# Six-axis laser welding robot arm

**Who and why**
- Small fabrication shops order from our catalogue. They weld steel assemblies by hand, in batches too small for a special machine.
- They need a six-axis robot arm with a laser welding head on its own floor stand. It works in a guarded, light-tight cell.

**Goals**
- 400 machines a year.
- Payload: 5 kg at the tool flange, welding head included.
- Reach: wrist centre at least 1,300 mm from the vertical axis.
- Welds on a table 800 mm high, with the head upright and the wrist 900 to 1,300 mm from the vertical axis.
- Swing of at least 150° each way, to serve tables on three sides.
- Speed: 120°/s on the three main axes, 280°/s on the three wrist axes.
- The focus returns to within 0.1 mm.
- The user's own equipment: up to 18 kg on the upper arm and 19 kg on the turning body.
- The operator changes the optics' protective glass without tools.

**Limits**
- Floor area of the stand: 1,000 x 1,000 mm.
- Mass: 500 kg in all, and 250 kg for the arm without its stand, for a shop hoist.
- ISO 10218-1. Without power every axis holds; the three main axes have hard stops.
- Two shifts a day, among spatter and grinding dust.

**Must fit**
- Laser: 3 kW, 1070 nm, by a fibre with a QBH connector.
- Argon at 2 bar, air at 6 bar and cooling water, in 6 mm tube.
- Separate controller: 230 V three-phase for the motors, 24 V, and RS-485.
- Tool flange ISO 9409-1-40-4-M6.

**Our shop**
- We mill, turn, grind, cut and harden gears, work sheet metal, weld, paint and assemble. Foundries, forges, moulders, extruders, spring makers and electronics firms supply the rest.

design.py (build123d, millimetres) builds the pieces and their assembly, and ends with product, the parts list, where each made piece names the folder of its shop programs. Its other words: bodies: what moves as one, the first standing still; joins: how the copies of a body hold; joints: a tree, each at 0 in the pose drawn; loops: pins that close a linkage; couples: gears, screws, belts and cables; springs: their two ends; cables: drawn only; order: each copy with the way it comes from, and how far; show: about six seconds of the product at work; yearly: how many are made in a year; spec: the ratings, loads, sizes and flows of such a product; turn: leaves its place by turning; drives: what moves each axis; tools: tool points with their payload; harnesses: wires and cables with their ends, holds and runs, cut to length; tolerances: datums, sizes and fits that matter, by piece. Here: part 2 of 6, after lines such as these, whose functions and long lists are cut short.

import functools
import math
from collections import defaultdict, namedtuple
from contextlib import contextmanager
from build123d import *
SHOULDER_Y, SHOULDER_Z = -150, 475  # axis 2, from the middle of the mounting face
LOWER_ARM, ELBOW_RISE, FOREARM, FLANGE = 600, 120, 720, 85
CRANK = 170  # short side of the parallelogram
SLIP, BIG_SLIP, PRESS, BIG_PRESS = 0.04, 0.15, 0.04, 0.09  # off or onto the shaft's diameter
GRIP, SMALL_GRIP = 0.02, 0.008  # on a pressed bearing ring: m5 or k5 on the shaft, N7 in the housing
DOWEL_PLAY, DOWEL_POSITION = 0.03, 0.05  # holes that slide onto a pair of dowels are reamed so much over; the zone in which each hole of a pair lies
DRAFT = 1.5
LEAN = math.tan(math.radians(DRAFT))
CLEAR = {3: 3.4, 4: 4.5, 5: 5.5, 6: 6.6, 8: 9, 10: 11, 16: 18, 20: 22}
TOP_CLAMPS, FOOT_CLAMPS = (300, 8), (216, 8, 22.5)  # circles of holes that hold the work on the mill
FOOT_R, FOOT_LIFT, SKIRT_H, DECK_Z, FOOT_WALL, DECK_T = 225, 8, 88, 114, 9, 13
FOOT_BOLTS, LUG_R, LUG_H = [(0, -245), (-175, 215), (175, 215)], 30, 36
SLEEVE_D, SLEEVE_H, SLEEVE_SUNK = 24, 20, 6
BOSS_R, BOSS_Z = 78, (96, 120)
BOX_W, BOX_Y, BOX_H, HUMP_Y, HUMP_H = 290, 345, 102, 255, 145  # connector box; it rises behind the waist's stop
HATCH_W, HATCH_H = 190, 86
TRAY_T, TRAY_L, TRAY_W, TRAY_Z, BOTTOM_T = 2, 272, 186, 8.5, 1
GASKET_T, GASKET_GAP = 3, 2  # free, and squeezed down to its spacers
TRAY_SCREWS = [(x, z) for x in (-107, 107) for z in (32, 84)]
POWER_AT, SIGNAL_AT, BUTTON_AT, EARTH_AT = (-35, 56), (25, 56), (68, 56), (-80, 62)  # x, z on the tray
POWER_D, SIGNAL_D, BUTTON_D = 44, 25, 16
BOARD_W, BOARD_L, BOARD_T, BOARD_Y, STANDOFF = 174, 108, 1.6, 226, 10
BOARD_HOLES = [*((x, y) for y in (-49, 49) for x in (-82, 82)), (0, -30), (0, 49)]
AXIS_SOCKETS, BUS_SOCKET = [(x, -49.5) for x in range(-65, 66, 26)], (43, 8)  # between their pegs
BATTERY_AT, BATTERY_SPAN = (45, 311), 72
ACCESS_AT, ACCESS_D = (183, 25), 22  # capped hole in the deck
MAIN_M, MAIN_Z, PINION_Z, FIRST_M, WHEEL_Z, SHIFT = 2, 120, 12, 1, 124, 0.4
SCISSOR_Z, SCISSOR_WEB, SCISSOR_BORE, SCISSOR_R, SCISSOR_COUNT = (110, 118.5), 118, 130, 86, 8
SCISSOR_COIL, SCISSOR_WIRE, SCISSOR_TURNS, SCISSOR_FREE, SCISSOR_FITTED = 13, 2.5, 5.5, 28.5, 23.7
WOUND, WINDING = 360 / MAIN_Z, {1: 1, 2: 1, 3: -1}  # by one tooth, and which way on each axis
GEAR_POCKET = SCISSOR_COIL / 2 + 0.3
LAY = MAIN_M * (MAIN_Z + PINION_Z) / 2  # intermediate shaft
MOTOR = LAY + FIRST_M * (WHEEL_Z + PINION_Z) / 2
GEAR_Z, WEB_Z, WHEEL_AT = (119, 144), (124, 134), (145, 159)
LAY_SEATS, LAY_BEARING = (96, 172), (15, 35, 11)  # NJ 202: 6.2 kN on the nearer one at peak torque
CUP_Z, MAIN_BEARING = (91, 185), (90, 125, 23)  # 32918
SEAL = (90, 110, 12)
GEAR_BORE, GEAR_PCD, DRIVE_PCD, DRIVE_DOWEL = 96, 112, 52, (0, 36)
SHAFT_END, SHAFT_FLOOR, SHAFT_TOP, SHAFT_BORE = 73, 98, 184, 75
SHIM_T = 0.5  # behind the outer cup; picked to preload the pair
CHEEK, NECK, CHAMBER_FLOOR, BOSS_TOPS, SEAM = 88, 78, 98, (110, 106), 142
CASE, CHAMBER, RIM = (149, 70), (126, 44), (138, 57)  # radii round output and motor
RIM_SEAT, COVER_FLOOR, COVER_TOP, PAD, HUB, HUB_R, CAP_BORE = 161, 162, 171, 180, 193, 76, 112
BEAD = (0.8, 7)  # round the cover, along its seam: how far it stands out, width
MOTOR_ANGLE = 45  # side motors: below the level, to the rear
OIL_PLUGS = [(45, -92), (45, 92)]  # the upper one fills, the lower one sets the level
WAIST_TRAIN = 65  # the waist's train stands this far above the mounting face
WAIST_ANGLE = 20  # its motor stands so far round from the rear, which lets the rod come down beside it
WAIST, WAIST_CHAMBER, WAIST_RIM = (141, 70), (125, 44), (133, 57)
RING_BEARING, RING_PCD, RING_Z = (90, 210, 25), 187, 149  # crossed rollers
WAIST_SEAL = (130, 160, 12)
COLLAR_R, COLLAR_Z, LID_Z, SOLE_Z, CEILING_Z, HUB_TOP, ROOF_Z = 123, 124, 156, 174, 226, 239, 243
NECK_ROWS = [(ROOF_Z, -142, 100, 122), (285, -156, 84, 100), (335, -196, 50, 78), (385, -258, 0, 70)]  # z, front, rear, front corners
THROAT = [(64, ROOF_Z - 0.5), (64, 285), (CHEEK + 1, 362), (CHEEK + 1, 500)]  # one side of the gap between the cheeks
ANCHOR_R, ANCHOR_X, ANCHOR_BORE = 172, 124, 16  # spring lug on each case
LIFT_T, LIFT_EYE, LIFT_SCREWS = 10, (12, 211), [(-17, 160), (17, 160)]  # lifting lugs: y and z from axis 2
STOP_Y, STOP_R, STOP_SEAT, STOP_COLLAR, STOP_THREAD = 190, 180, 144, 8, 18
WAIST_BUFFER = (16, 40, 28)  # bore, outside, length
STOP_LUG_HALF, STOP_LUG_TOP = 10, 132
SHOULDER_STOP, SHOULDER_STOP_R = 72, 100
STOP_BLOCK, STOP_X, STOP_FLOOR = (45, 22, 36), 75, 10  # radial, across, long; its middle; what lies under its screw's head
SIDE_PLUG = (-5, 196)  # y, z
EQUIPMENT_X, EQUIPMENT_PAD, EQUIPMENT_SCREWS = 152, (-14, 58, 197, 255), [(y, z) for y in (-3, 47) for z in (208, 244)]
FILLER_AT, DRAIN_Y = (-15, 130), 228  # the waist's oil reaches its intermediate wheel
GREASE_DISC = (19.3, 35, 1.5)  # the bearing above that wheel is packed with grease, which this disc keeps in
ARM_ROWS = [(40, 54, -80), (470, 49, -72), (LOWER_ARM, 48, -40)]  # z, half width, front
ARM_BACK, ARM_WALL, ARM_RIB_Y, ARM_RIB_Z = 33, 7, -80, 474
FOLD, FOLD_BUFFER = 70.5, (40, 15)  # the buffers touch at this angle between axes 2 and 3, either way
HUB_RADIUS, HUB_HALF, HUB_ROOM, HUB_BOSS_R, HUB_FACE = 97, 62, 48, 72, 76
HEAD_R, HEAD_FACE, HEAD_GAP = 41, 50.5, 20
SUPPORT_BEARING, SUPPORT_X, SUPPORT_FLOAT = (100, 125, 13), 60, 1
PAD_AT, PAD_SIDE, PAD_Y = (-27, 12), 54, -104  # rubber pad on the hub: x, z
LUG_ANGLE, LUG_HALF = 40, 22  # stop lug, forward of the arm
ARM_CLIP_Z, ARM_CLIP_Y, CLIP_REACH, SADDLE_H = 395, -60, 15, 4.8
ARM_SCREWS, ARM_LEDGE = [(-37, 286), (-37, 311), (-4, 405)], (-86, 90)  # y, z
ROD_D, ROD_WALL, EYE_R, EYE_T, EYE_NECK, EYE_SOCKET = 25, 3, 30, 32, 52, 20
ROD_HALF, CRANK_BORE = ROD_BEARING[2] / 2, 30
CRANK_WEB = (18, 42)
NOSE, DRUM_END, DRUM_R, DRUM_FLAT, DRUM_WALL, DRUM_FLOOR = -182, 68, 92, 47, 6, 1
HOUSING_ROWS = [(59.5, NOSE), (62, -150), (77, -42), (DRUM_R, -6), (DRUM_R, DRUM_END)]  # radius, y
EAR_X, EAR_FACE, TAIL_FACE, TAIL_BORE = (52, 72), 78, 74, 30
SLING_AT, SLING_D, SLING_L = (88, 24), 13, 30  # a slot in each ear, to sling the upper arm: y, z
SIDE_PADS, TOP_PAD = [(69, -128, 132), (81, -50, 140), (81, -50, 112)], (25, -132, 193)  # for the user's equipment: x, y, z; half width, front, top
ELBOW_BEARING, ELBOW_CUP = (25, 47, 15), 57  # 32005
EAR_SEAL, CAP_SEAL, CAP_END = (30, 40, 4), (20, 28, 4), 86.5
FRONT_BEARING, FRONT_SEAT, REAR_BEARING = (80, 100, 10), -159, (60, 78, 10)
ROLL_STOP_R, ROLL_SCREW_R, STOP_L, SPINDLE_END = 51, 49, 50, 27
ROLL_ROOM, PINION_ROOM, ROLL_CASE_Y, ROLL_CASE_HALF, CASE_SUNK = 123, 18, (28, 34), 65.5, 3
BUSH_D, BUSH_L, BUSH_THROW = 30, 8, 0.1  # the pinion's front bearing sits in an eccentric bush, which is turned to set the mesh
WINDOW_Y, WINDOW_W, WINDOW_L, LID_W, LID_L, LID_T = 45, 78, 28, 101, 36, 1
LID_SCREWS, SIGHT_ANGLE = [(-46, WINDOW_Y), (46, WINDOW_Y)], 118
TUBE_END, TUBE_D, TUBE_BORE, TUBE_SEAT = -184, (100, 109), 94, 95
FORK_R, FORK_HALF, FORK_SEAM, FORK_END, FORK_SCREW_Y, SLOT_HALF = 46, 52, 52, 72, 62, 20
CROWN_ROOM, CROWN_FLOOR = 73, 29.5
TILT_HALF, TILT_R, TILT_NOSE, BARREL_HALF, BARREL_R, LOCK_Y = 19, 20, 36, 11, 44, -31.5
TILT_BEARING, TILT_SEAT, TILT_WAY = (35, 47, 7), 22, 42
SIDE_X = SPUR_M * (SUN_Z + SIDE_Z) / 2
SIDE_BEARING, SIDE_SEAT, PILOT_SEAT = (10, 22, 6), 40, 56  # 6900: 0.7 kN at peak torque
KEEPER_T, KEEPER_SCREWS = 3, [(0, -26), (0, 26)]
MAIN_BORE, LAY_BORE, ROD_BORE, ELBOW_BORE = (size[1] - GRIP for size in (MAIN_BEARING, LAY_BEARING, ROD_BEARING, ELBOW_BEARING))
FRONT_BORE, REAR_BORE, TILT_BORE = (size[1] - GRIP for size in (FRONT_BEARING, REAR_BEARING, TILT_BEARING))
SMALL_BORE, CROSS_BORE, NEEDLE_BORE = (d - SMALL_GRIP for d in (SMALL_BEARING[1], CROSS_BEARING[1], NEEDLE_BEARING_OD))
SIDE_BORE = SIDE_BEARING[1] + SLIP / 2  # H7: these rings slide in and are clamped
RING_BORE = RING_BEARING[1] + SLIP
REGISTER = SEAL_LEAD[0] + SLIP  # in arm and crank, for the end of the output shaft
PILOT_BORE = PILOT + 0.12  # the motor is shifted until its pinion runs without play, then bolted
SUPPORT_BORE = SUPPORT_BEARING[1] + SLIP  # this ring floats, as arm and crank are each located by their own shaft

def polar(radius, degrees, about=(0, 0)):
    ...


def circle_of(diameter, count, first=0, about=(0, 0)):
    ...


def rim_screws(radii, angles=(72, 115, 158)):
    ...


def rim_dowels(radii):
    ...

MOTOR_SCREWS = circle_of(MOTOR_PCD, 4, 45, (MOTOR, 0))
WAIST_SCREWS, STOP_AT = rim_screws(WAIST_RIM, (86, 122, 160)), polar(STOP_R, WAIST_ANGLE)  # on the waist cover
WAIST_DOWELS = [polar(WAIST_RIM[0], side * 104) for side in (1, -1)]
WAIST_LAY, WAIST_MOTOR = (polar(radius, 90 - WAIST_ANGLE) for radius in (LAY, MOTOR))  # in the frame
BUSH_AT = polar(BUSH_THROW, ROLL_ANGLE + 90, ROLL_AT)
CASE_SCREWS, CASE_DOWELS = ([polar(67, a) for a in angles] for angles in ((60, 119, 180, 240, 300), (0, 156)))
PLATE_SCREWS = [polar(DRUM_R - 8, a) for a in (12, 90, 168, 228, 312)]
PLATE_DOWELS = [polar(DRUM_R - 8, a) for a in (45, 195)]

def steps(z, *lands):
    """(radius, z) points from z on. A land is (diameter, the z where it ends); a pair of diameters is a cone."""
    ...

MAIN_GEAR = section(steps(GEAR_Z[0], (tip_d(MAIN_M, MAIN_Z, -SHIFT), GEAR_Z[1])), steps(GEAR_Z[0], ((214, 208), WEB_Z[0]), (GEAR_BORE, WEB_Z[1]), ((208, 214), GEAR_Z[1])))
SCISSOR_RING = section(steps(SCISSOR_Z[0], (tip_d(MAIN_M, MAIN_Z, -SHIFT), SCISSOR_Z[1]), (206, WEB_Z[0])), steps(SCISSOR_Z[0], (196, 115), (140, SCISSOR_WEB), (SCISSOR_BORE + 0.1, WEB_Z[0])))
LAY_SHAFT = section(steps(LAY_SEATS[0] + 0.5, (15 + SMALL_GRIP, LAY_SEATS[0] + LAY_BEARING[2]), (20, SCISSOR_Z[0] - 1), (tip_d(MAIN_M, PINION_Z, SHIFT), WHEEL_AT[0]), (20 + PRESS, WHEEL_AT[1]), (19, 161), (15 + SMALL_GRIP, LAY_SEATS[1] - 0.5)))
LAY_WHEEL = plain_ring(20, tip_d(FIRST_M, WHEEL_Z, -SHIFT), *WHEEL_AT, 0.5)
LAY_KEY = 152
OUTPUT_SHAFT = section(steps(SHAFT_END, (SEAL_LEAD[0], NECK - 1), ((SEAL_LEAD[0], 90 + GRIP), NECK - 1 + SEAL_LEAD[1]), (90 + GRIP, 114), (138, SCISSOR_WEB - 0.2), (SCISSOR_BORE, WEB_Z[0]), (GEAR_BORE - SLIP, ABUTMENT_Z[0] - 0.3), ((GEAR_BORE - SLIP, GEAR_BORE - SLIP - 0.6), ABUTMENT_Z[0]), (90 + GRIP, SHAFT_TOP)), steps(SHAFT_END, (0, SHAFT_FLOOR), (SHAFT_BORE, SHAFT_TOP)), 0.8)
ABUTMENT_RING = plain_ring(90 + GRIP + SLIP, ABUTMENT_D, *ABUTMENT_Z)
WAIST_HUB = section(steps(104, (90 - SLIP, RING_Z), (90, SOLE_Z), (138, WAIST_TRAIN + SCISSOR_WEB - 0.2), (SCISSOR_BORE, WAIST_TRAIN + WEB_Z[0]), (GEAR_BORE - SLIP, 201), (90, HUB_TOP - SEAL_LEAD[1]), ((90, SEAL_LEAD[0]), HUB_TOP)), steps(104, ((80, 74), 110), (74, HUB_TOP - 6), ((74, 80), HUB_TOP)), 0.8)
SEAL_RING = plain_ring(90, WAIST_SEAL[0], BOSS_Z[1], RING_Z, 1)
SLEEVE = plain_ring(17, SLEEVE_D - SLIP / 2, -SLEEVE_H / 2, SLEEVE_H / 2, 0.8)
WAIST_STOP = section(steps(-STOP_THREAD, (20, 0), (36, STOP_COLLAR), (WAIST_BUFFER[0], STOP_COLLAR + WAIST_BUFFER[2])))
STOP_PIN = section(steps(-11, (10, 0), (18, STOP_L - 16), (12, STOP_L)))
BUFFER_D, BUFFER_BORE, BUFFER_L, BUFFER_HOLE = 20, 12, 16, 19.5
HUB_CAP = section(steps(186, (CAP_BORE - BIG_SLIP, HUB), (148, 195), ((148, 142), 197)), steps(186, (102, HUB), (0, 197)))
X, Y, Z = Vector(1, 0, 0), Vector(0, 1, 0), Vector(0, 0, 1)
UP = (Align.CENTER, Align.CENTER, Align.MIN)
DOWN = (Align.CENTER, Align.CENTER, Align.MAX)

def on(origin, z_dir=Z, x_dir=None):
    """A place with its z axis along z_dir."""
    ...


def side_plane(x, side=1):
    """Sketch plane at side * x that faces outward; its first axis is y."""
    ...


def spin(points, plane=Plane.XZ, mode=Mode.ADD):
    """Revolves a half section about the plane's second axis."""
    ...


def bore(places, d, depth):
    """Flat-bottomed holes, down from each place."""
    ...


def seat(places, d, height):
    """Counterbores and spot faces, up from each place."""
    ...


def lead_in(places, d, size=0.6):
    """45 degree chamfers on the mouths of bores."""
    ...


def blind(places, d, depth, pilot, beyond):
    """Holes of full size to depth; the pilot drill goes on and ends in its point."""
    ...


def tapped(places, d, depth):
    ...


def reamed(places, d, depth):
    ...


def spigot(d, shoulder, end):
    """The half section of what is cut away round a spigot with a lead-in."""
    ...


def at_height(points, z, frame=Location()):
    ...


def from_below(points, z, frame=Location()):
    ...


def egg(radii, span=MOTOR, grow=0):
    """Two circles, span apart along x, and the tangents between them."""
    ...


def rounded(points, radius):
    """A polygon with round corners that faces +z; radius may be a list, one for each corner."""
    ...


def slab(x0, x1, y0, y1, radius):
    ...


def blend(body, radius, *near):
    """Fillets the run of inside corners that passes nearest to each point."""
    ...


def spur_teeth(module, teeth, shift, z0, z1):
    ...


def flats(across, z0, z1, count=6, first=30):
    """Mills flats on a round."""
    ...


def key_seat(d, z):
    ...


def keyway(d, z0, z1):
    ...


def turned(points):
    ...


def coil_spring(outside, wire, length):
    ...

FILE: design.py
# ---------------------------------------------------------------- castings: a skin, the room inside it, and the machining
# stock is what the foundry leaves on the faces that are cut
def box_roof(inset=0):
    """Cuts the connector box down, ahead of its hump."""
    side = [(0, BOX_H - inset), (HUMP_Y + inset / 2, BOX_H - inset), (HUMP_Y + inset + 30, HUMP_H + 5), (0, HUMP_H + 5)]
    extrude(Plane.YZ * rounded(side, [0, 12 + inset, 0, 0]), BOX_W, both=True, mode=Mode.SUBTRACT)


BOTTOM_SCREWS = [*(polar(FOOT_R - 16, a) for a in (20, 160, 235, 305)), *((side * (BOX_W / 2 - 15), BOX_Y - 20) for side in (1, -1))]
FOOT_EARTH = on((*polar(BOSS_R - 7, 45), BOSS_Z[0]), -Z)


def foot_skin(stock=0):
    with BuildPart() as skin:
        sole = Plane.XY.offset(FOOT_LIFT)
        extrude(sole * slab(-BOX_W / 2, BOX_W / 2, 60, BOX_Y + 20, 6), HUMP_H - FOOT_LIFT, taper=DRAFT)
        box_roof()
        fillet(skin.faces().sort_by(Axis.Z)[-1].edges().sort_by(Axis.Y)[0], 16)
        shoulder = (FOOT_R - (SKIRT_H - FOOT_LIFT) * LEAN, SKIRT_H)
        revolve(Plane.YZ * rounded([(0, FOOT_LIFT), (FOOT_R, FOOT_LIFT), shoulder, (128, DECK_Z), (0, DECK_Z)], [0, 0, 8, 40, 0]))
        split(bisect_by=Plane.XZ.offset(-BOX_Y))
        ledges = [(213, 40), (207, 240), (110, 290), (-110, 290), (-207, 240), (-213, 40)]
        extrude(sole * rounded(ledges, 25), LUG_H + 2 - FOOT_LIFT, taper=DRAFT)
        extrude(sole * slab(-LUG_R, LUG_R, FOOT_BOLTS[0][1] - LUG_R, -180, LUG_R - 1), LUG_H + 2 - FOOT_LIFT, taper=DRAFT)
        with Locations(*at_height(FOOT_BOLTS, -stock)):
            Cone(LUG_R - 4, LUG_R - 2, FOOT_LIFT + stock, align=UP)
        with Locations((0, 0, DECK_Z)):
            Cone(BOSS_R - 8, BOSS_R - 10, BOSS_Z[1] + stock - DECK_Z, align=UP)
        extrude(Plane.XY.offset(SKIRT_H) * slab(-STOP_LUG_HALF, STOP_LUG_HALF, -STOP_Y - 20, -STOP_Y + 50, 5), STOP_LUG_TOP - SKIRT_H, taper=DRAFT)  # stop lug of axis 1
        blend(skin, 10, (-BOX_W / 2, 220, LUG_H), (BOX_W / 2, 220, LUG_H))
        blend(skin, 6, (0, -STOP_Y, SKIRT_H))
        blend(skin, 3, (0, 0, DECK_Z), (0, -FOOT_R, LUG_H))
    return skin.part


def foot_room(stock=0):
    with BuildPart() as box:
        extrude(Plane.XY.offset(FOOT_LIFT) * slab(FOOT_WALL - BOX_W / 2, BOX_W / 2 - FOOT_WALL, 150, BOX_Y - 12, 8), HUMP_H - FOOT_WALL - FOOT_LIFT, taper=DRAFT)
        box_roof(FOOT_WALL)
    with BuildPart() as room:
        wall = FOOT_R - FOOT_WALL
        revolve(Plane.YZ * rounded([(0, FOOT_LIFT), (wall, FOOT_LIFT), (wall - 2, SKIRT_H - 7), (127, DECK_Z - DECK_T), (BOSS_R + 2, DECK_Z - DECK_T), (BOSS_R, BOSS_Z[0] - stock), (0, BOSS_Z[0] - stock)], [0, 0, 6, 30, 4, 0, 0]))
        add(box.part)
        for x, y in FOOT_BOLTS:  # a rib toward each bolt
            with Locations(Rot(0, 0, math.degrees(math.atan2(y, x))) * Pos(BOSS_R + 84, 0, 55)):
                Box(150, FOOT_WALL, 60, align=UP, mode=Mode.SUBTRACT)
        seat(at_height(BOTTOM_SCREWS, FOOT_LIFT), 20, 18)
        extrude(Plane.XZ.offset(20 - BOX_Y) * rounded([(-HATCH_W / 2, FOOT_LIFT), (HATCH_W / 2, FOOT_LIFT), (HATCH_W / 2, HATCH_H), (-HATCH_W / 2, HATCH_H)], [0, 0, 6, 6]), -20)
        with Locations((0, 0, 80)):
            Cylinder(45 - stock, BOSS_Z[1] + stock - 80, align=UP)
    return room.part


def make_foot():
    with BuildPart() as foot:
        add(foot_skin())
        add(foot_room(), mode=Mode.SUBTRACT)
        seat(FOOT_BOLTS, CLEAR[16], LUG_H)
        seat(FOOT_BOLTS[1:], SLEEVE_D, SLEEVE_H - SLEEVE_SUNK + 1)
        seat(at_height(FOOT_BOLTS, LUG_H), 34, 2)
        seat(at_height(circle_of(GEAR_PCD, 12), BOSS_Z[0]), CLEAR[8], 30)
        lead_in([(0, 0, BOSS_Z[1])], 90)
        bore(at_height(circle_of(*FOOT_CLAMPS), DECK_Z), CLEAR[6], DECK_T)
        seat(at_height([ACCESS_AT], 70), ACCESS_D, 40)
        seat(at_height([ACCESS_AT], 94), 30, 20)
        bore([on((x, BOX_Y, z), Y) for x, z in TRAY_SCREWS], 5, 16)
        tapped([*from_below(BOTTOM_SCREWS, FOOT_LIFT), FOOT_EARTH], 5, 11)
    return foot.part


def train_frame(side):
    """Where a shoulder gear train lies in the frame."""
    return on((0, SHOULDER_Y, SHOULDER_Z), X * side, (0, *polar(1, -MOTOR_ANGLE)))


WAIST_FRAME = on((0, 0, 0), Z, (*WAIST_MOTOR, 0))  # x toward the waist motor
STOP_FRAMES = {side: on((0, SHOULDER_Y, SHOULDER_Z), X, (0, *polar(1, 90 + LUG_ANGLE + side * SHOULDER_STOP))) for side in (1, -1)}  # x through the arm's lug
STOP_FACE = LUG_HALF + STOP_BLOCK[2]
STOP_PLACES = [frame * on((SHOULDER_STOP_R, side * STOP_FACE, STOP_X), -Y * side) for side, frame in STOP_FRAMES.items()]
STOP_SEAT_SHAPE = [(74, STOP_FACE), (125, STOP_FACE), (106, 79), (64, 90)]  # cast on the cheek behind each block
LIFT_PLACES = [[on((side * SEAM, SHOULDER_Y + y, SHOULDER_Z + z), X * side) for y, z in LIFT_SCREWS] for side in (-1, 1)]
BRIDGE_SCREWS = [(x, y) for y in (-42, 42) for x in (-45, 45)]
EQUIPMENT_PLACES = [on((-EQUIPMENT_X, y, z), -X) for y, z in EQUIPMENT_SCREWS]


def frame_skin(stock=0):
    half = WAIST[0] - 1
    with BuildPart() as skin:
        plans = [Plane.XY.offset(z) * rounded([(-half, front), (half, front), (half, rear), (-half, rear)], [r, r, 30, 30]) for z, front, rear, r in NECK_ROWS]
        loft(plans)
        extrude(Plane.XZ * rounded([*THROAT, *((-x, z) for x, z in THROAT[::-1])], [14, 80, 80, 0, 0, 80, 80, 14]), 350, both=True, mode=Mode.SUBTRACT)
        extrude(plans[0], SOLE_Z + 4 - ROOF_Z)
        extrude(WAIST_FRAME * Pos(0, 0, SOLE_Z + 4) * egg((half - 3, WAIST[1])), ROOF_Z - SOLE_Z - 4)
        extrude(WAIST_FRAME * Pos(0, 0, SOLE_Z - stock) * egg(WAIST), 4 + stock)
        with Locations((*WAIST_MOTOR, ROOF_Z)):
            Cylinder(WAIST[1] - 2, WAIST_TRAIN + PAD + stock - ROOF_Z, align=UP)
        for side in (1, -1):
            case = Solid.extrude_taper(Pos(0, 0, CHEEK) * egg(CASE, grow=(SEAM - CHEEK) * LEAN), Z * (SEAM + stock - CHEEK), DRAFT)
            add(train_frame(side) * case.fillet(10, case.faces().sort_by(Axis.Z)[0].edges()))
            with Locations(train_frame(side) * Pos(0, 0, NECK)):
                Cone(68, 76, CHEEK - NECK, align=UP)
            lug = on((side * ANCHOR_X, SHOULDER_Y, SHOULDER_Z + ANCHOR_R - 45), X * side, Z)
            extrude(lug * egg((42, 18), 45), SEAM + stock - ANCHOR_X, taper=DRAFT)
        blend(skin, 3, *((side * x, SHOULDER_Y, SHOULDER_Z + z) for side in (1, -1) for x, z in ((CHEEK, 0), (ANCHOR_X, CASE[0]))))
        for side, frame in STOP_FRAMES.items():
            extrude(frame * Pos(0, 0, CHEEK) * rounded([(r, side * t) for r, t in STOP_SEAT_SHAPE], [3, 2, 20, 8]), STOP_X - STOP_BLOCK[1] / 2 - CHEEK)
        blend(skin, 2, *(place.position for place in STOP_PLACES))
        extrude(Plane.YZ.offset(10 - half) * slab(*EQUIPMENT_PAD, 8), EQUIPMENT_X + stock + 10 - half, dir=-X, taper=DRAFT)
    return skin.part


def frame_room(stock=0):
    with BuildPart() as chamber:
        extrude(Pos(0, 0, CHAMBER_FLOOR) * egg(CHAMBER), SEAM + stock - CHAMBER_FLOOR)
        fillet(chamber.faces().sort_by(Axis.Z)[0].edges(), 5)
        for x, radius, top in ((0, 74, BOSS_TOPS[0]), (LAY, 27, BOSS_TOPS[1])):  # bearing bosses
            with Locations((x, 0, CHAMBER_FLOOR)):
                Cone(radius + 4, radius, top - CHAMBER_FLOOR, align=UP, mode=Mode.SUBTRACT)
        with Locations((0, 0, NECK)):
            Cylinder(SEAL[1] / 2 - stock, 40, align=UP)
    with BuildPart() as room:
        with Locations(train_frame(1), train_frame(-1)):
            add(chamber.part)
        extrude(WAIST_FRAME * Pos(0, 0, SOLE_Z - stock) * egg(WAIST_CHAMBER), CEILING_Z + stock - SOLE_Z)
        for at, d, top in (((0, 0), 96, ROOF_Z), (WAIST_MOTOR, PILOT_BORE - 2 * stock, WAIST_TRAIN + PAD + stock)):
            with Locations((*at, CEILING_Z)):
                Cylinder(d / 2, top - CEILING_Z, align=UP)
    return room.part


def make_frame():
    with BuildPart() as frame:
        add(frame_skin())
        add(frame_room(), mode=Mode.SUBTRACT)
        both = lambda points, z: [p for side in (1, -1) for p in at_height(points, z, train_frame(side))]
        seat(both([(0, 0)], CUP_Z[0]), MAIN_BORE, 25)
        seat(both([(LAY, 0)], LAY_SEATS[0]), LAY_BORE, 15)
        bore(both([(LAY, 0)], LAY_SEATS[0]), 28, 1)
        for x, z, d in ((0, BOSS_TOPS[0], MAIN_BORE), (0, CUP_Z[0], SEAL[1]), (LAY, BOSS_TOPS[1], LAY_BORE)):
            lead_in(both([(x, 0)], z), d)
        tapped(both(rim_screws(RIM), SEAM), 8, 18)
        reamed(both(rim_dowels(RIM), SEAM), 8, 12)
        bore([on((side * SEAM, SHOULDER_Y, SHOULDER_Z + ANCHOR_R), X * side) for side in (1, -1)], ANCHOR_BORE, SEAM - ANCHOR_X)
        tapped(sum(LIFT_PLACES, []), 8, 12)
        seat([(0, 0, CEILING_Z)], SEAL[1], SEAL[2])
        seat([(*WAIST_LAY, CEILING_Z)], LAY_BORE, LAY_BEARING[2])
        seat([(*WAIST_LAY, CEILING_Z)], 28, LAY_BEARING[2] + 1)
        for mouth, d in ((on((0, 0, CEILING_Z), -Z), SEAL[1]), (on((*WAIST_LAY, CEILING_Z), -Z), LAY_BORE), ((*WAIST_MOTOR, WAIST_TRAIN + PAD), PILOT_BORE)):
            lead_in([mouth], d)
        tapped(from_below(WAIST_SCREWS, SOLE_Z, WAIST_FRAME), 8, 18)
        reamed(from_below(WAIST_DOWELS, SOLE_Z, WAIST_FRAME), 8 + DOWEL_PLAY, 12)
        tapped(at_height(MOTOR_SCREWS, WAIST_TRAIN + PAD, WAIST_FRAME), 8, 12)
        tapped(at_height(BRIDGE_SCREWS, ROOF_Z), 5, 11)
        tapped(STOP_PLACES, 6, 13)
        tapped(EQUIPMENT_PLACES, 8, 17)
        bore([(*FILLER_AT, ROOF_Z)], 12, ROOF_Z - CEILING_Z)
        bore([(*FILLER_AT, ROOF_Z)], 22, 2)
        bore([on((WAIST[0] + 1, *SIDE_PLUG), X)], 12, 24)
        seat([on((WAIST[0] - 2, *SIDE_PLUG), X)], 22, 4)
    return frame.part


def gear_cover_skin(stock=0):
    with BuildPart() as skin:
        extrude(Pos(0, 0, SEAM - stock) * egg(CASE, grow=stock * LEAN), COVER_TOP + stock - SEAM, taper=DRAFT)
        fillet(skin.faces().sort_by(Axis.Z)[-1].edges(), 20)
        crown = [(0, COVER_FLOOR), (124, COVER_FLOOR), (123, COVER_TOP - 1), (HUB_R + 2.5, HUB - 15), (HUB_R - stock / 6, HUB + stock), (0, HUB + stock)]
        revolve(Plane.XZ * rounded(crown, [0, 0, 0, 8, 0, 0]))
        with Locations((MOTOR, 0, RIM_SEAT - 6)):
            Cone(CASE[1] - 1, CASE[1] - 2, PAD + stock + 6 - RIM_SEAT, align=UP)
        with Locations((LAY - 16, 0, COVER_FLOOR)):  # boss behind the intermediate bearing
            Cone(31, 26, 26, align=UP)
        with Locations((-HUB_R - 8, 0, COVER_FLOOR)):  # gauging boss
            Cone(17, 12, 28, align=UP)
        extrude(Pos(-40, 97, COVER_FLOOR) * rounded(circle_of(32, 6), 3), 18, taper=8)  # hexagon boss
        with Locations((*polar(107, 225), COVER_FLOOR)):  # small boss
            Cone(13, 9, 16, align=UP)
        extrude(Pos(0, 0, SEAM - stock) * egg(CASE, grow=BEAD[0] + stock * LEAN), BEAD[1] + stock, taper=DRAFT)
    return skin.part


def gear_cover_room(stock=0):
    with BuildPart() as room:
        extrude(Pos(0, 0, SEAM - stock) * egg(CHAMBER, grow=stock * LEAN), COVER_FLOOR + stock - SEAM, taper=DRAFT)
        fillet(room.faces().sort_by(Axis.Z)[-1].edges(), 6)
        for x, d, top in ((0, CAP_BORE, HUB), (MOTOR, PILOT_BORE, PAD)):
            with Locations((x, 0, RIM_SEAT)):
                Cylinder(d / 2 - stock, top + stock - RIM_SEAT, align=UP)
    return room.part


def make_gear_cover():
    with BuildPart() as cover:
        add(gear_cover_skin())
        add(gear_cover_room(), mode=Mode.SUBTRACT)
        bore([(0, 0, CUP_Z[1] + SHIM_T)], MAIN_BORE, 30)
        bore([(LAY, 0, LAY_SEATS[1])], LAY_BORE, 15)
        seat([(LAY, 0, LAY_SEATS[1])], 28, 1)
        bore(at_height(rim_screws(RIM), RIM_SEAT), CLEAR[8], RIM_SEAT - SEAM)
        seat([p for p in at_height(rim_screws(RIM), RIM_SEAT) if p.position.X < LAY + 20], 20, 30)
        seat([p for p in at_height(rim_screws(RIM), RIM_SEAT) if p.position.X > LAY + 20], 15, 30)
        reamed(from_below(rim_dowels(RIM), SEAM), 8 + DOWEL_PLAY, 9)
        seat([(MOTOR, 0, PAD)], 2 * CASE[1], 12)
        tapped(at_height(MOTOR_SCREWS, PAD), 8, 12)
        for mouth, d in ((on((0, 0, COVER_FLOOR), -Z), MAIN_BORE), (on((LAY, 0, COVER_FLOOR), -Z), LAY_BORE), ((0, 0, HUB), CAP_BORE), ((MOTOR, 0, PAD), PILOT_BORE)):
            lead_in([mouth], d)
        bore(at_height(OIL_PLUGS, COVER_TOP), 12, 12)
        seat(at_height(OIL_PLUGS, COVER_TOP), 22, 10)
    return cover.part


def waist_cover_skin(stock=0):
    with BuildPart() as skin:
        extrude(Pos(0, 0, SOLE_Z + stock) * egg(WAIST, grow=stock * LEAN), SOLE_Z + stock - LID_Z, dir=-Z, taper=DRAFT)
        revolve(Plane.XZ * rounded([(0, COLLAR_Z - stock), (COLLAR_R, COLLAR_Z - stock), (COLLAR_R + 1, LID_Z), (0, LID_Z)], 0))
        blend(skin, 2, (0, 0, LID_Z))
        with Locations((*STOP_AT, LID_Z)):
            Cone(21, 22, LID_Z + 2 - STOP_SEAT, align=DOWN)
        with Locations((LAY, 0, LID_Z)):  # boss under the intermediate bearing
            Cone(21, 24, 5, align=DOWN)
        with Locations(Rot(0, 0, WAIST_ANGLE) * Pos(-10, -COLLAR_R - 2, LID_Z)):  # boss on the collar's right side
            Cone(11, 14, LID_Z - STOP_LUG_TOP - 2, align=DOWN)
    return skin.part


def waist_cover_room(stock=0):
    with BuildPart() as room:
        spin([(0, COLLAR_Z - stock), *steps(COLLAR_Z - stock, (157 - 2 * stock, RING_Z + stock), (RING_BORE - 2 * stock, SOLE_Z + stock)), (0, SOLE_Z + stock)])
    return room.part


def make_waist_cover():
    with BuildPart() as cover:
        add(waist_cover_skin())
        add(waist_cover_room(), mode=Mode.SUBTRACT)
        seat([(0, 0, COLLAR_Z)], WAIST_SEAL[1], WAIST_SEAL[2])
        seat([(LAY, 0, WAIST_TRAIN + LAY_SEATS[0])], LAY_BORE, 15)
        bore([(LAY, 0, WAIST_TRAIN + LAY_SEATS[0])], 28, 1)
        for mouth, d in (((0, 0, SOLE_Z), RING_BORE), ((LAY, 0, SOLE_Z), LAY_BORE), (on((0, 0, COLLAR_Z), -Z), WAIST_SEAL[1])):
            lead_in([mouth], d)
        tapped(at_height(circle_of(RING_PCD, 12), RING_Z), 8, 16)
        seat(at_height(WAIST_SCREWS, LID_Z), CLEAR[8], 20)
        bore(at_height(WAIST_SCREWS, LID_Z + 2), 14, 3)
        reamed(at_height(WAIST_DOWELS, SOLE_Z), 8, 9)
        blind(from_below([STOP_AT], STOP_SEAT), 20, STOP_THREAD + 3, 18.5, 3)
        bore([(*STOP_AT, STOP_SEAT)], 38, 3)
        seat([(DRAIN_Y, 0, LID_Z)], 12, 20)
        bore([(DRAIN_Y, 0, LID_Z + 2)], 22, 3)
    return cover.part


def arm_section(z, half, front, inset=0):
    """Across the lower arm: front and back are crowned, which is their draft."""
    half, front, back = half - inset, front + inset, ARM_BACK - inset
    corners = [(-half, front + 2), (0, front), (half, front + 2), (half, back - 2), (0, back), (-half, back - 2)]
    return Plane.XY.offset(z) * rounded(corners, [16 - inset, 150, 16 - inset] * 2)


LUG_FRAME = on((0, 0, 0), X, (0, *polar(1, 90 + LUG_ANGLE)))  # x through the stop lug
EYE_BUFFER = Pos(0, *polar(CRANK, -FOLD)) * on((0, -EYE_R - FOLD_BUFFER[1], LOWER_ARM), Y)  # in the lower arm, where it meets the rod's upper eye
NOSE_BUFFER = Rot(-FOLD, 0, 0) * on((0, ARM_RIB_Y - FOLD_BUFFER[1], ARM_RIB_Z - LOWER_ARM), Y)  # on the elbow housing, where it meets the stop rib


def lower_arm_skin(stock=0):
    about_x = lambda z: Plane((0, 0, z), -Z, -Y)
    with BuildPart() as skin:
        loft([arm_section(*row) for row in ARM_ROWS], ruled=True)
        hub = [(0, HUB_FACE + stock), (HUB_BOSS_R, HUB_FACE + stock), (HUB_BOSS_R + 2, HUB_HALF), (HUB_RADIUS - 2, HUB_HALF)]
        revolve(about_x(0) * rounded([*hub, (HUB_RADIUS, 0), *((r, -x) for r, x in hub[::-1])], [0, 0, 4, 8, 0, 8, 4, 0, 0]), Axis.X)
        head = HEAD_FACE + min(stock, 2)
        spin([(0, head), (HEAD_R - 1.5, head), (HEAD_R, 0), (HEAD_R - 1.5, -head), (0, -head)], about_x(LOWER_ARM))
        extrude(Plane.YZ * slab(ARM_RIB_Y, ARM_RIB_Y + 30, ARM_RIB_Z - 8, ARM_RIB_Z + 8, 6), ARM_ROWS[1][1] + 1, both=True, taper=DRAFT)  # stop rib
        extrude(Plane.YZ * slab(ARM_LEDGE[0], -20, 20, ARM_LEDGE[1], 8), ARM_ROWS[0][1] + 2, both=True, taper=DRAFT)  # shoulder of the hub
        extrude(LUG_FRAME * Pos(0, 0, HUB_ROOM + 2) * slab(78, SHOULDER_STOP_R + 25, -LUG_HALF, LUG_HALF, 3), CHEEK - HUB_ROOM - 5)  # stop lug
        extrude(Plane.XZ.offset(-PAD_Y) * Pos(PAD_AT) * slab(-PAD_SIDE / 2, PAD_SIDE / 2, -PAD_SIDE / 2, PAD_SIDE / 2, 5), -24)
        blend(skin, 4, (PAD_AT[0], PAD_Y, PAD_AT[1]))
    return skin.part


def lower_arm_room(stock=0):
    with BuildPart() as room:
        loft([arm_section(*row, ARM_WALL) for row in (ARM_ROWS[0], ARM_ROWS[1], (548, 48, -53))], ruled=True)
        mouth = [polar(HUB_RADIUS - 11, 212), polar(130, 212), (0, -150), (130, -130), (130, 70), (30, 70)]
        extrude(Plane.YZ * rounded(mouth, 0), HUB_ROOM, both=True)
        with Locations(on((0, 0, 0), X)):
            Cylinder(HUB_RADIUS - 9, 2 * HUB_ROOM)
            Cylinder(58 - stock, HUB_FACE + stock, align=UP)
        extrude(Plane.XZ.offset(-15) * slab(-36, 44, 40, 228, 10), -70)  # the crank swings in here
        extrude(Plane.XZ.offset(-15) * slab(-26, 26, 376, 484, 14), -50)  # and the rod's upper eye here
        extrude(Plane.XZ * slab(-HEAD_GAP, HEAD_GAP, 508, 680, 10), 90, both=True)  # cable way through the elbow
        with Locations(EYE_BUFFER):  # cross rib
            Box(2 * ARM_ROWS[0][1], FOLD_BUFFER[0] + 4, 12, align=DOWN, mode=Mode.SUBTRACT)
        with Locations(on((CLIP_REACH, ARM_CLIP_Y, ARM_CLIP_Z), -Y)):
            Cone(11, 14, 10, align=UP, mode=Mode.SUBTRACT)
    return room.part


DRIVE_BOLTS = circle_of(DRIVE_PCD, 8, 22.5)
HUB_CLIP = on((-HUB_ROOM, 0, 0), X, (0, *polar(1, 200)))  # x toward the clip's screw
ARM_TAPER = (ARM_ROWS[0][1] - ARM_ROWS[1][1]) / (ARM_ROWS[1][0] - ARM_ROWS[0][0])
FLANK_SCREWS = [on((ARM_ROWS[0][1] - (z - ARM_ROWS[0][0]) * ARM_TAPER, y, z), (1, 0, ARM_TAPER), Y) for y, z in ARM_SCREWS]  # for the user's cable holder


def make_lower_arm():
    drive_side = Location(side_plane(0, -1))
    with BuildPart() as arm:
        add(lower_arm_skin())
        add(lower_arm_room(), mode=Mode.SUBTRACT)
        seat([on((SUPPORT_X - SUPPORT_FLOAT, 0, 0), X)], SUPPORT_BORE, 20)
        seat(at_height([(0, 0)], SHAFT_END, drive_side), REGISTER, 5)
        bore(at_height(DRIVE_BOLTS, SHAFT_END, drive_side), 10, SHAFT_END - HUB_ROOM)
        reamed(at_height([DRIVE_DOWEL], SHAFT_END, drive_side), 8, 9)
        bore([HUB_CLIP * Pos(CLIP_REACH, 0)], 5, SHAFT_END - HUB_ROOM)
        elbows = [on((side * HEAD_FACE, 0, LOWER_ARM), X * side) for side in (1, -1)]
        bore(elbows, 25, HEAD_FACE - 39)
        bore(elbows, 20, HEAD_FACE - HEAD_GAP)
        for mouths, d in ((elbows, 25), ([on((HUB_FACE, 0, 0), X)], SUPPORT_BORE), ([on((-HUB_FACE, 0, 0), -X)], REGISTER)):
            lead_in(mouths, d)
        bore([on((CLIP_REACH, ARM_CLIP_Y, ARM_CLIP_Z), Y)], 5, 20)
        bore([on((PAD_AT[0], PAD_Y, PAD_AT[1]), -Y)], 6, 20)
        bore([EYE_BUFFER], 8, 12)
        bore(FLANK_SCREWS, 5, ARM_WALL + 1)
    return arm.part


CRANK_LOCK = on((CRANK, 0, sum(CRANK_WEB) / 2), X)


def crank_skin(stock=0):
    middle = sum(CRANK_WEB) / 2
    with BuildPart() as skin:
        extrude(Pos(0, 0, middle) * egg((56, 30), CRANK), middle - CRANK_WEB[0] - 2, both=True, taper=3)
        with Locations((CRANK, 0, middle)):
            Cone(27, 26, CRANK_WEB[1] - middle, align=UP)
            Cone(26, 27, middle + stock - CRANK_WEB[0], align=DOWN)
        with Locations((0, 0, middle)):
            Cone(54.5, 53, HUB_FACE + stock - middle, align=UP)
        blend(skin, 6, (0, 0, CRANK_WEB[1]))
    return skin.part


def crank_room(stock=0):
    with BuildPart() as room:
        revolve(Plane.XZ * rounded([(0, CRANK_WEB[0]), (42, CRANK_WEB[0]), (39, 50), (0, 50)], [0, 0, 5, 0]))
    return room.part


def make_crank():
    with BuildPart() as crank:
        add(crank_skin())
        add(crank_room(), mode=Mode.SUBTRACT)
        spin(spigot(SUPPORT_BEARING[0] + GRIP, SUPPORT_X, HUB_FACE), mode=Mode.SUBTRACT)
        seat([(0, 0, SHAFT_END)], REGISTER, 5)
        lead_in([(0, 0, HUB_FACE)], REGISTER)
        bore(at_height(DRIVE_BOLTS, SHAFT_END), 10, 25)
        reamed(at_height([DRIVE_DOWEL], SHAFT_END), 8, 9)
        seat([(CRANK, 0, 0)], CRANK_BORE, 50)
        seat([CRANK_LOCK], 6, 35)
    return crank.part


def ring_at(y, radius):
    return Face(Wire.make_circle(radius, Plane((0, y, ELBOW_RISE), -Z, Y)))


AXIS_4 = on((0, 0, ELBOW_RISE), Y)  # z to the rear along the forearm; its y points down
ALONG_4 = Plane((0, 0, ELBOW_RISE), -Z, X)  # for half sections about that axis
WINDOW = Pos(0, WINDOW_Y, DRUM_FLAT) * slab(-WINDOW_W / 2, WINDOW_W / 2, -WINDOW_L / 2, WINDOW_L / 2, 11)
SIGHT_HOLE = Pos(0, 52, ELBOW_RISE) * Rot(0, 90 - SIGHT_ANGLE, 0) * Pos(0, 0, DRUM_R)
SLING_SLOT = Plane.YZ * Pos(SLING_AT) * SlotOverall(SLING_L, SLING_D).face()


def across(points, y):
    """Places in the upper arm that face the rear, from x and z about the forearm's axis."""
    return [AXIS_4 * Pos(x, -z, y) for x, z in points]


def roll_case_outline(y):
    """A hexagon with round corners, one of them drawn out round the pinion; it faces forward."""
    corners = circle_of(2 * ROLL_CASE_HALF / math.cos(math.pi / 6), 6)
    corners[2] = (-60, ROLL_CASE_HALF)
    return Pos(0, y, ELBOW_RISE) * (Plane.XZ * rounded(corners, 20))

def elbow_housing_skin(stock=0):
    with BuildPart() as pad:
        extrude(Plane.YZ * slab(TOP_PAD[1], -10, ELBOW_RISE + 40, TOP_PAD[2], 6), TOP_PAD[0], both=True, taper=DRAFT)
        left, *_, right = pad.edges().group_by(Axis.X)
        fillet(left + right, 4)
    with BuildPart() as skin:
        outline = [(0, NOSE - stock), (HOUSING_ROWS[0][0], NOSE - stock), *HOUSING_ROWS[1:-1], (DRUM_R, DRUM_END + stock), (0, DRUM_END + stock)]
        revolve(ALONG_4 * rounded(outline, [0, 0, 200, 90, 40, 0, 0]), Axis(ALONG_4.origin, Y))
        split(bisect_by=Plane.XY.offset(DRUM_FLAT))
        ear = rounded([(-142, 108), (-26, -50), (CRANK + 28, -26), (CRANK + 28, 28), (62, 42), (62, 108)], [6, 46, 26, 26, 4, 4])
        for side in (1, -1):
            extrude(Plane.YZ.offset(side * EAR_X[0]) * ear, EAR_X[1] - EAR_X[0], dir=X * side, taper=3)
            for y, radius, face in ((0, 33, EAR_FACE), (CRANK, 21, TAIL_FACE)):
                with Locations(on((side * (EAR_X[1] - 2), y, 0), X * side)):
                    Cone(radius + 2, radius, face + stock + 2 - EAR_X[1], align=UP)
            for x, y, z in SIDE_PADS:
                with Locations(on((side * 56, y, z), X * side)):
                    Cone(14, 10, x - 56, align=UP)
        add(pad.part)
        blend(skin, 3, *((side * EAR_FACE, y, z) for side in (1, -1) for y, z in ((0, -10), (CRANK, 0))))
        blend(skin, 2, *((side * x, y, z) for side in (1, -1) for x, y, z in SIDE_PADS))
        blend(skin, 2, (0, TOP_PAD[1], TOP_PAD[2]))
        with Locations(NOSE_BUFFER):
            Cylinder(FOLD_BUFFER[0] / 2 + 0.5, 26, align=DOWN)
    return skin.part


def elbow_housing_room(stock=0):
    with BuildPart() as room:
        extrude(ring_at(DRUM_FLOOR - 1, DRUM_R - DRUM_WALL), DRUM_END + stock + 1 - DRUM_FLOOR)
        extrude(roll_case_outline(DRUM_FLOOR + stock), 1 + stock, mode=Mode.SUBTRACT)  # pad for the roll gear's case
        split(bisect_by=Plane.XY.offset(DRUM_FLAT + DRUM_WALL))
        seat(across(PLATE_SCREWS + PLATE_DOWELS, 0), 14, 80)
        revolve(ALONG_4 * rounded([(0, -152), (55, -152), (67, -64), (67, -14), (0, -14)], [0, 4, 60, 6, 0]), Axis(ALONG_4.origin, Y))
        for y0, y1, d in ((NOSE - stock, -150, 93), (-20, 5, 72)):
            extrude(ring_at(y0, d / 2 - stock), y1 - y0)
        extrude(WINDOW, DRUM_WALL)
        # the front pads are cored out from inside
        extrude(Plane.YZ * slab(TOP_PAD[1] + DRUM_WALL, -40, ELBOW_RISE + 40, TOP_PAD[2] - DRUM_WALL, 3), TOP_PAD[0] - DRUM_WALL, both=True, taper=DRAFT)
        x, y, z = SIDE_PADS[0]
        with Locations(*(on((side * (x - DRUM_WALL), y, z), X * side) for side in (1, -1))):
            Cone(11, 6, 10, align=DOWN)
    return room.part


def make_elbow_housing():
    with BuildPart() as housing:
        add(elbow_housing_skin())
        add(elbow_housing_room(), mode=Mode.SUBTRACT)
        seat(across([(0, 0)], NOSE), SEAL[1], SEAL[2])
        seat(across([(0, 0)], NOSE), FRONT_BORE, FRONT_SEAT - NOSE)
        bore(across([(0, 0)], DRUM_FLOOR), REAR_BORE, REAR_BEARING[2])
        bore(across([BUSH_AT], DRUM_FLOOR), BUSH_D, BUSH_L)
        tapped(across(CASE_SCREWS, DRUM_FLOOR), 4, 11.5)
        reamed(across(CASE_DOWELS, DRUM_FLOOR), 6, 6)
        for mouths, d in (([on((0, NOSE, ELBOW_RISE), -Y)], SEAL[1]), (across([(0, 0)], DRUM_FLOOR), REAR_BORE), (across([BUSH_AT], DRUM_FLOOR), BUSH_D)):
            lead_in(mouths, d)
        tapped(across(PLATE_SCREWS, DRUM_END), 5, 16)
        reamed(across(PLATE_DOWELS, DRUM_END), 6, 6.5)
        seat(at_height(LID_SCREWS, DRUM_FLAT), 4, DRUM_WALL + 4)
        bore([SIGHT_HOLE], ACCESS_D, DRUM_WALL + 2)
        tapped([NOSE_BUFFER], 8, 12)
        for side in (1, -1):
            bore([on((side * EAR_FACE, 0, 0), X * side)], EAR_SEAL[1], EAR_FACE - EAR_X[0])
            bore([on((side * EAR_FACE, 0, 0), X * side)], ELBOW_BORE, EAR_FACE - ELBOW_CUP)
            lead_in([on((side * EAR_FACE, 0, 0), X * side)], ELBOW_BORE)
            bore([on((side * TAIL_FACE, CRANK, 0), X * side)], TAIL_BORE, TAIL_FACE - EAR_X[0])
        extrude(SLING_SLOT, EAR_X[1], both=True, mode=Mode.SUBTRACT)
    return housing.part


def wrist_fork_skin(stock=0):
    with BuildPart() as skin:
        face = FORK_HALF + stock
        revolve(Plane((0, 0, 0), -Y, Z) * rounded([(0, face), (FORK_R - 2, face), (FORK_R, 0), (FORK_R - 2, -face), (0, -face)], 0), Axis.X)
        spin([(0, 0), (FORK_R - 3, 0), (TUBE_D[0] / 2 - 1, 24), (TUBE_D[0] / 2, FORK_SEAM), (TUBE_D[0] / 2, FORK_END + stock), (0, FORK_END + stock)], Plane((0, 0, 0), -Z, X))
    return skin.part


def wrist_fork_room(stock=0):
    """The slot in which the tilt housing swings 117 degrees each way."""
    with BuildPart() as room:
        apex = (TILT_R + 1) / math.cos(math.radians(27))
        extrude(Plane.YZ * rounded([(apex, 0), polar(70, 63, (apex, 0)), (-60, 62), (-60, -62), polar(70, -63, (apex, 0))], 0), SLOT_HALF, both=True)
        Cylinder(BARREL_R + 1.5, 2 * BARREL_HALF + 2.5, rotation=(0, 90, 0))
        with Locations(*(Location(side_plane(CROWN_FLOOR + stock, side)) for side in (1, -1))):
            Cylinder(CROWN_ROOM / 2 - stock, FORK_HALF - CROWN_FLOOR, align=UP)
    return room.part


REARWARD = on((0, 0, 0), Y)  # z along the forearm to the rear
FORK_SCREWS = [on((x, FORK_SCREW_Y, z), (x, 0, z), Y) for x, z in circle_of(TUBE_SEAT, 4, 45)]
FORK_DOWEL = on((0, FORK_SCREW_Y, -TUBE_D[0] / 2), -Z)  # it slides into the tube's slot and carries the roll torque
FORK_DOWEL_BORE = 6 - GRIP


def make_wrist_fork():
    sides = [(-SIDE_X, 0), (SIDE_X, 0)]
    with BuildPart() as fork:
        add(wrist_fork_skin())
        add(wrist_fork_room(), mode=Mode.SUBTRACT)
        spin(spigot(TUBE_SEAT - SLIP, FORK_SEAM, FORK_END), Plane((0, 0, 0), -Z, X), Mode.SUBTRACT)
        seat([Location(side_plane(0, side)) for side in (1, -1)], TILT_WAY, 40)
        seat([Location(side_plane(TILT_SEAT, side)) for side in (1, -1)], TILT_BORE, 20)
        seat(at_height(sides, SIDE_SEAT, REARWARD), SIDE_BORE, 40)
        seat(at_height(sides, 27, REARWARD), 19, 40)
        seat(at_height([(0, 0)], PILOT_SEAT, REARWARD), SMALL_BORE, 20)
        bore(at_height([(0, 0)], PILOT_SEAT, REARWARD), 16, 1)
        lead_in(at_height([*sides, (0, 0)], FORK_END, REARWARD), SIDE_BORE, 0.4)
        for x, d in ((CROWN_FLOOR, TILT_BORE), (FORK_HALF, CROWN_ROOM)):
            lead_in([Location(side_plane(x, side)) for side in (1, -1)], d, 0.4)
        tapped(at_height(KEEPER_SCREWS, FORK_END, REARWARD), 4, 11)
        tapped(FORK_SCREWS, 5, 12)
        blind([FORK_DOWEL], FORK_DOWEL_BORE, 12, 5.9, 1)
    return fork.part


# ---------------------------------------------------------------- foot fittings
TRAY_PANEL, TRAY_TOP, TRAY_R, TRAY_CLIP_Y = 236, 98, 2, 10 - TRAY_L


def make_connector_tray():
    """The panel stands on y = 0; its floor runs forward into the foot."""
    with BuildPart() as tray:
        inner, outer = TRAY_R, TRAY_R + TRAY_T
        bend = [(-TRAY_L, TRAY_Z), (TRAY_T, TRAY_Z), (TRAY_T, TRAY_Z + 8), (0, TRAY_Z + 8), (0, TRAY_Z + TRAY_T), (-TRAY_L, TRAY_Z + TRAY_T)]
        extrude(Plane.YZ * rounded(bend, [0, outer, 0, 0, inner, 0]), TRAY_W / 2, both=True)
        extrude(Plane.XZ * slab(-TRAY_PANEL / 2, TRAY_PANEL / 2, TRAY_Z + 8, TRAY_TOP, 4), -TRAY_T)
        for (x, z), d in PANEL_HOLES:
            seat([on((x, 0, z), Y)], d, TRAY_T)
        for (x, y), d in FLOOR_HOLES:
            seat([(x, y, TRAY_Z)], d, TRAY_T)
        seat([(CLIP_REACH, TRAY_CLIP_Y, TRAY_Z)], 5, TRAY_T)
    return tray.part


TRAY_Y = BOX_Y + GASKET_GAP
PANEL_HOLES = [*((p, CLEAR[5]) for p in TRAY_SCREWS), (POWER_AT, POWER_D + 0.4), (SIGNAL_AT, SIGNAL_D + 0.4), (BUTTON_AT, BUTTON_D + 0.4), (EARTH_AT, CLEAR[5])]
BATTERY_STUDS = [(BATTERY_AT[0] + side * BATTERY_SPAN / 2, BATTERY_AT[1]) for side in (1, -1)]
FLOOR_HOLES = [*(((x, y + BOARD_Y - TRAY_Y), 4.2) for x, y in BOARD_HOLES), *(((x, y - TRAY_Y), 3) for x, y in BATTERY_STUDS)]  # for self-clinching standoffs and studs
GASKET = [(-TRAY_PANEL / 2, TRAY_Z + 8), (-HATCH_W / 2, TRAY_Z + 8), (-HATCH_W / 2, HATCH_H), (HATCH_W / 2, HATCH_H), (HATCH_W / 2, TRAY_Z + 8), (TRAY_PANEL / 2, TRAY_Z + 8), (TRAY_PANEL / 2, TRAY_TOP), (-TRAY_PANEL / 2, TRAY_TOP)]


def make_tray_gasket():
    with BuildPart() as gasket:
        extrude(rounded(GASKET, 4), GASKET_T)
        seat(TRAY_SCREWS, 10, GASKET_T)
    return gasket.part


def make_bottom_plate():
    """Keeps fingers, dust and spatter out of the foot, and carries the harness's spare loop."""
    with BuildPart() as plate:
        with BuildSketch():
            Circle(FOOT_R - 3)
            add(slab(3 - BOX_W / 2, BOX_W / 2 - 3, 0, BOX_Y, 5))
            with Locations(FOOT_BOLTS[0]):
                Circle(LUG_R - 1, mode=Mode.SUBTRACT)
        extrude(amount=BOTTOM_T)
        seat(BOTTOM_SCREWS, CLEAR[6], BOTTOM_T)
    return plate.part


def make_measuring_board():
    with BuildPart() as board:
        extrude(slab(-BOARD_W / 2, BOARD_W / 2, -BOARD_L / 2, BOARD_L / 2, 0), BOARD_T)
        seat(BOARD_HOLES, 3.2, BOARD_T)
        seat([peg for socket in AXIS_SOCKETS for peg in circle_of(10.7, 2, about=socket)], 3, BOARD_T)  # pegs of the Micro-Fit headers
    return board.part


BRIDGE_T, BRIDGE_W, BRIDGE_Y, BRIDGE_H = 3, 70, 56, 72
BRIDGE_LID, GROMMET_AT, GROMMET_D = slab(-53, 53, -53, 51, 8), (-14, 20), 40
TRUNK_CLIP, TRUNK_REACH = 17, 20
# the clip keeps the harness beside the rod's lowest place, and a saddle leads the branch to motors 1 and 3 under it
TRUNK_SEAT = on((-30, BRIDGE_Y, 58), -Y) * Rot(0, 0, 15)
BRANCH_SEAT = on((26, BRIDGE_Y + BRIDGE_T, 58), Y) * Rot(0, 0, 150)


def make_harness_bracket():
    """Bedded on sealant, its foot shuts the waist's bore; its upright holds the harness where it leaves the grommet."""
    with BuildPart() as bracket:
        bend = [(0, 0), (BRIDGE_Y + BRIDGE_T, 0), (BRIDGE_Y + BRIDGE_T, BRIDGE_H), (BRIDGE_Y, BRIDGE_H), (BRIDGE_Y, BRIDGE_T), (0, BRIDGE_T)]
        extrude(Plane.YZ * rounded(bend, [0, 2 * BRIDGE_T, 0, 0, BRIDGE_T, 0]), BRIDGE_W / 2, both=True)
        extrude(BRIDGE_LID, BRIDGE_T)
        seat([GROMMET_AT], GROMMET_D, BRIDGE_T)
        seat(BRIDGE_SCREWS, CLEAR[5], BRIDGE_T)
        bore([TRUNK_SEAT * Pos(TRUNK_REACH, 0), BRANCH_SEAT * Pos(CLIP_REACH, 0)], CLEAR[5], BRIDGE_T)
    return bracket.part


def make_locating_sleeve():
    return turned(SLEEVE)


# ---------------------------------------------------------------- main trains
def scissor_pockets():
    """Half of each spring lies in the gear and half in the ring; wound either way, each of the two bears on one of its ends."""
    half, corner = SCISSOR_COIL / 2, 2.6
    return [place * Pos(0, 0, WEB_Z[0]) * slab(-half - corner, half + corner, -SCISSOR_FREE / 2, SCISSOR_FREE / 2, corner) for place in PolarLocations(SCISSOR_R, SCISSOR_COUNT)]


def winding_holes(off=0):
    """A pin holds the springs wound until the pinion is in; each way of winding has its hole."""
    return at_height([polar(SCISSOR_R, 180 / SCISSOR_COUNT + a) for a in (off, 180 - off)], SCISSOR_Z[0])


def make_main_gear():
    with BuildPart() as gear:
        spin(MAIN_GEAR)
        seat(at_height(circle_of(GEAR_PCD, 12), WEB_Z[0]), CLEAR[8], 12)
        extrude(scissor_pockets(), GEAR_POCKET, mode=Mode.SUBTRACT)
        seat(winding_holes(), 6, 30)
        spur_teeth(MAIN_M, MAIN_Z, -SHIFT, *GEAR_Z)
    return gear.part


def make_scissor_ring():
    with BuildPart() as ring:
        spin(SCISSOR_RING)
        extrude(scissor_pockets(), -SCISSOR_COIL / 2, mode=Mode.SUBTRACT)
        seat(winding_holes(WOUND), 6, 30)
        spur_teeth(MAIN_M, MAIN_Z, -SHIFT, *SCISSOR_Z)
    return ring.part


def make_scissor_spring():
    return coil_spring(SCISSOR_COIL, SCISSOR_WIRE, SCISSOR_FITTED)


def make_intermediate_shaft():
    with BuildPart() as shaft:
        spin(LAY_SHAFT)
        key_seat(20, LAY_KEY)
        spur_teeth(MAIN_M, PINION_Z, SHIFT, SCISSOR_Z[0] - 1, WHEEL_AT[0])
    return shaft.part


def make_intermediate_wheel():
    with BuildPart() as wheel:
        spin(LAY_WHEEL)
        keyway(20, *WHEEL_AT)
        spur_teeth(FIRST_M, WHEEL_Z, -SHIFT, *WHEEL_AT)
    return wheel.part


def make_output_shaft():
    with BuildPart() as shaft:
        spin(OUTPUT_SHAFT)
        bore(at_height(circle_of(GEAR_PCD, 12), WEB_Z[0]), 8, 10)
        seat(at_height(DRIVE_BOLTS, SHAFT_END), CLEAR[10], SHAFT_FLOOR - SHAFT_END)
        reamed(from_below([DRIVE_DOWEL], SHAFT_END), 8, 12)
    return shaft.part


def make_abutment_ring():
    return turned(ABUTMENT_RING)


def make_preload_shim():
    with BuildPart() as shim:
        Cylinder(MAIN_BEARING[1] / 2 - 0.25, SHIM_T, align=UP)
        seat([(0, 0)], CAP_BORE + 1, SHIM_T)
    return shim.part


def make_grease_disc():
    hole, outside, thickness = GREASE_DISC
    with BuildPart() as disc:
        Cylinder(outside / 2, thickness, align=UP)
        seat([(0, 0)], hole, thickness)
    return disc.part


def make_waist_hub():
    with BuildPart() as hub:
        spin(WAIST_HUB)
        seat(at_height(circle_of(GEAR_PCD, 12), SOLE_Z), CLEAR[8], WAIST_TRAIN + WEB_Z[0] - SOLE_Z)
    return hub.part


def make_seal_ring():
    with BuildPart() as ring:
        spin(SEAL_RING)
        seat(at_height(circle_of(GEAR_PCD, 12), BOSS_Z[1]), CLEAR[8], 30)
    return ring.part


def make_waist_stop():
    with BuildPart() as pin:
        spin(WAIST_STOP)
        flats(32, 0, STOP_COLLAR, 2, 0)
    return pin.part


def make_stop_pin():
    with BuildPart() as pin:
        spin(STOP_PIN)
        flats(15, STOP_L - 24, STOP_L - 16, 2, 0)
    return pin.part


def make_waist_buffer():
    hole, outside, length = WAIST_BUFFER
    with BuildPart() as sleeve:
        Cylinder(outside / 2, length, align=UP)
        seat([(0, 0)], hole, length)
    return sleeve.part


def make_stop_block():
    with BuildPart() as block:
        Box(*STOP_BLOCK, align=UP)
        seat([(0, 0)], CLEAR[6], STOP_FLOOR)
        seat([(0, 0, STOP_FLOOR)], 11, STOP_BLOCK[2])
    return block.part


def make_buffer_sleeve():
    with BuildPart() as sleeve:
        Cylinder(BUFFER_D / 2, BUFFER_L, align=UP)
        seat([(0, 0)], BUFFER_BORE, BUFFER_L)
    return sleeve.part


# ---------------------------------------------------------------- covers, rod and pivots
def make_hub_cap():
    return turned(HUB_CAP)
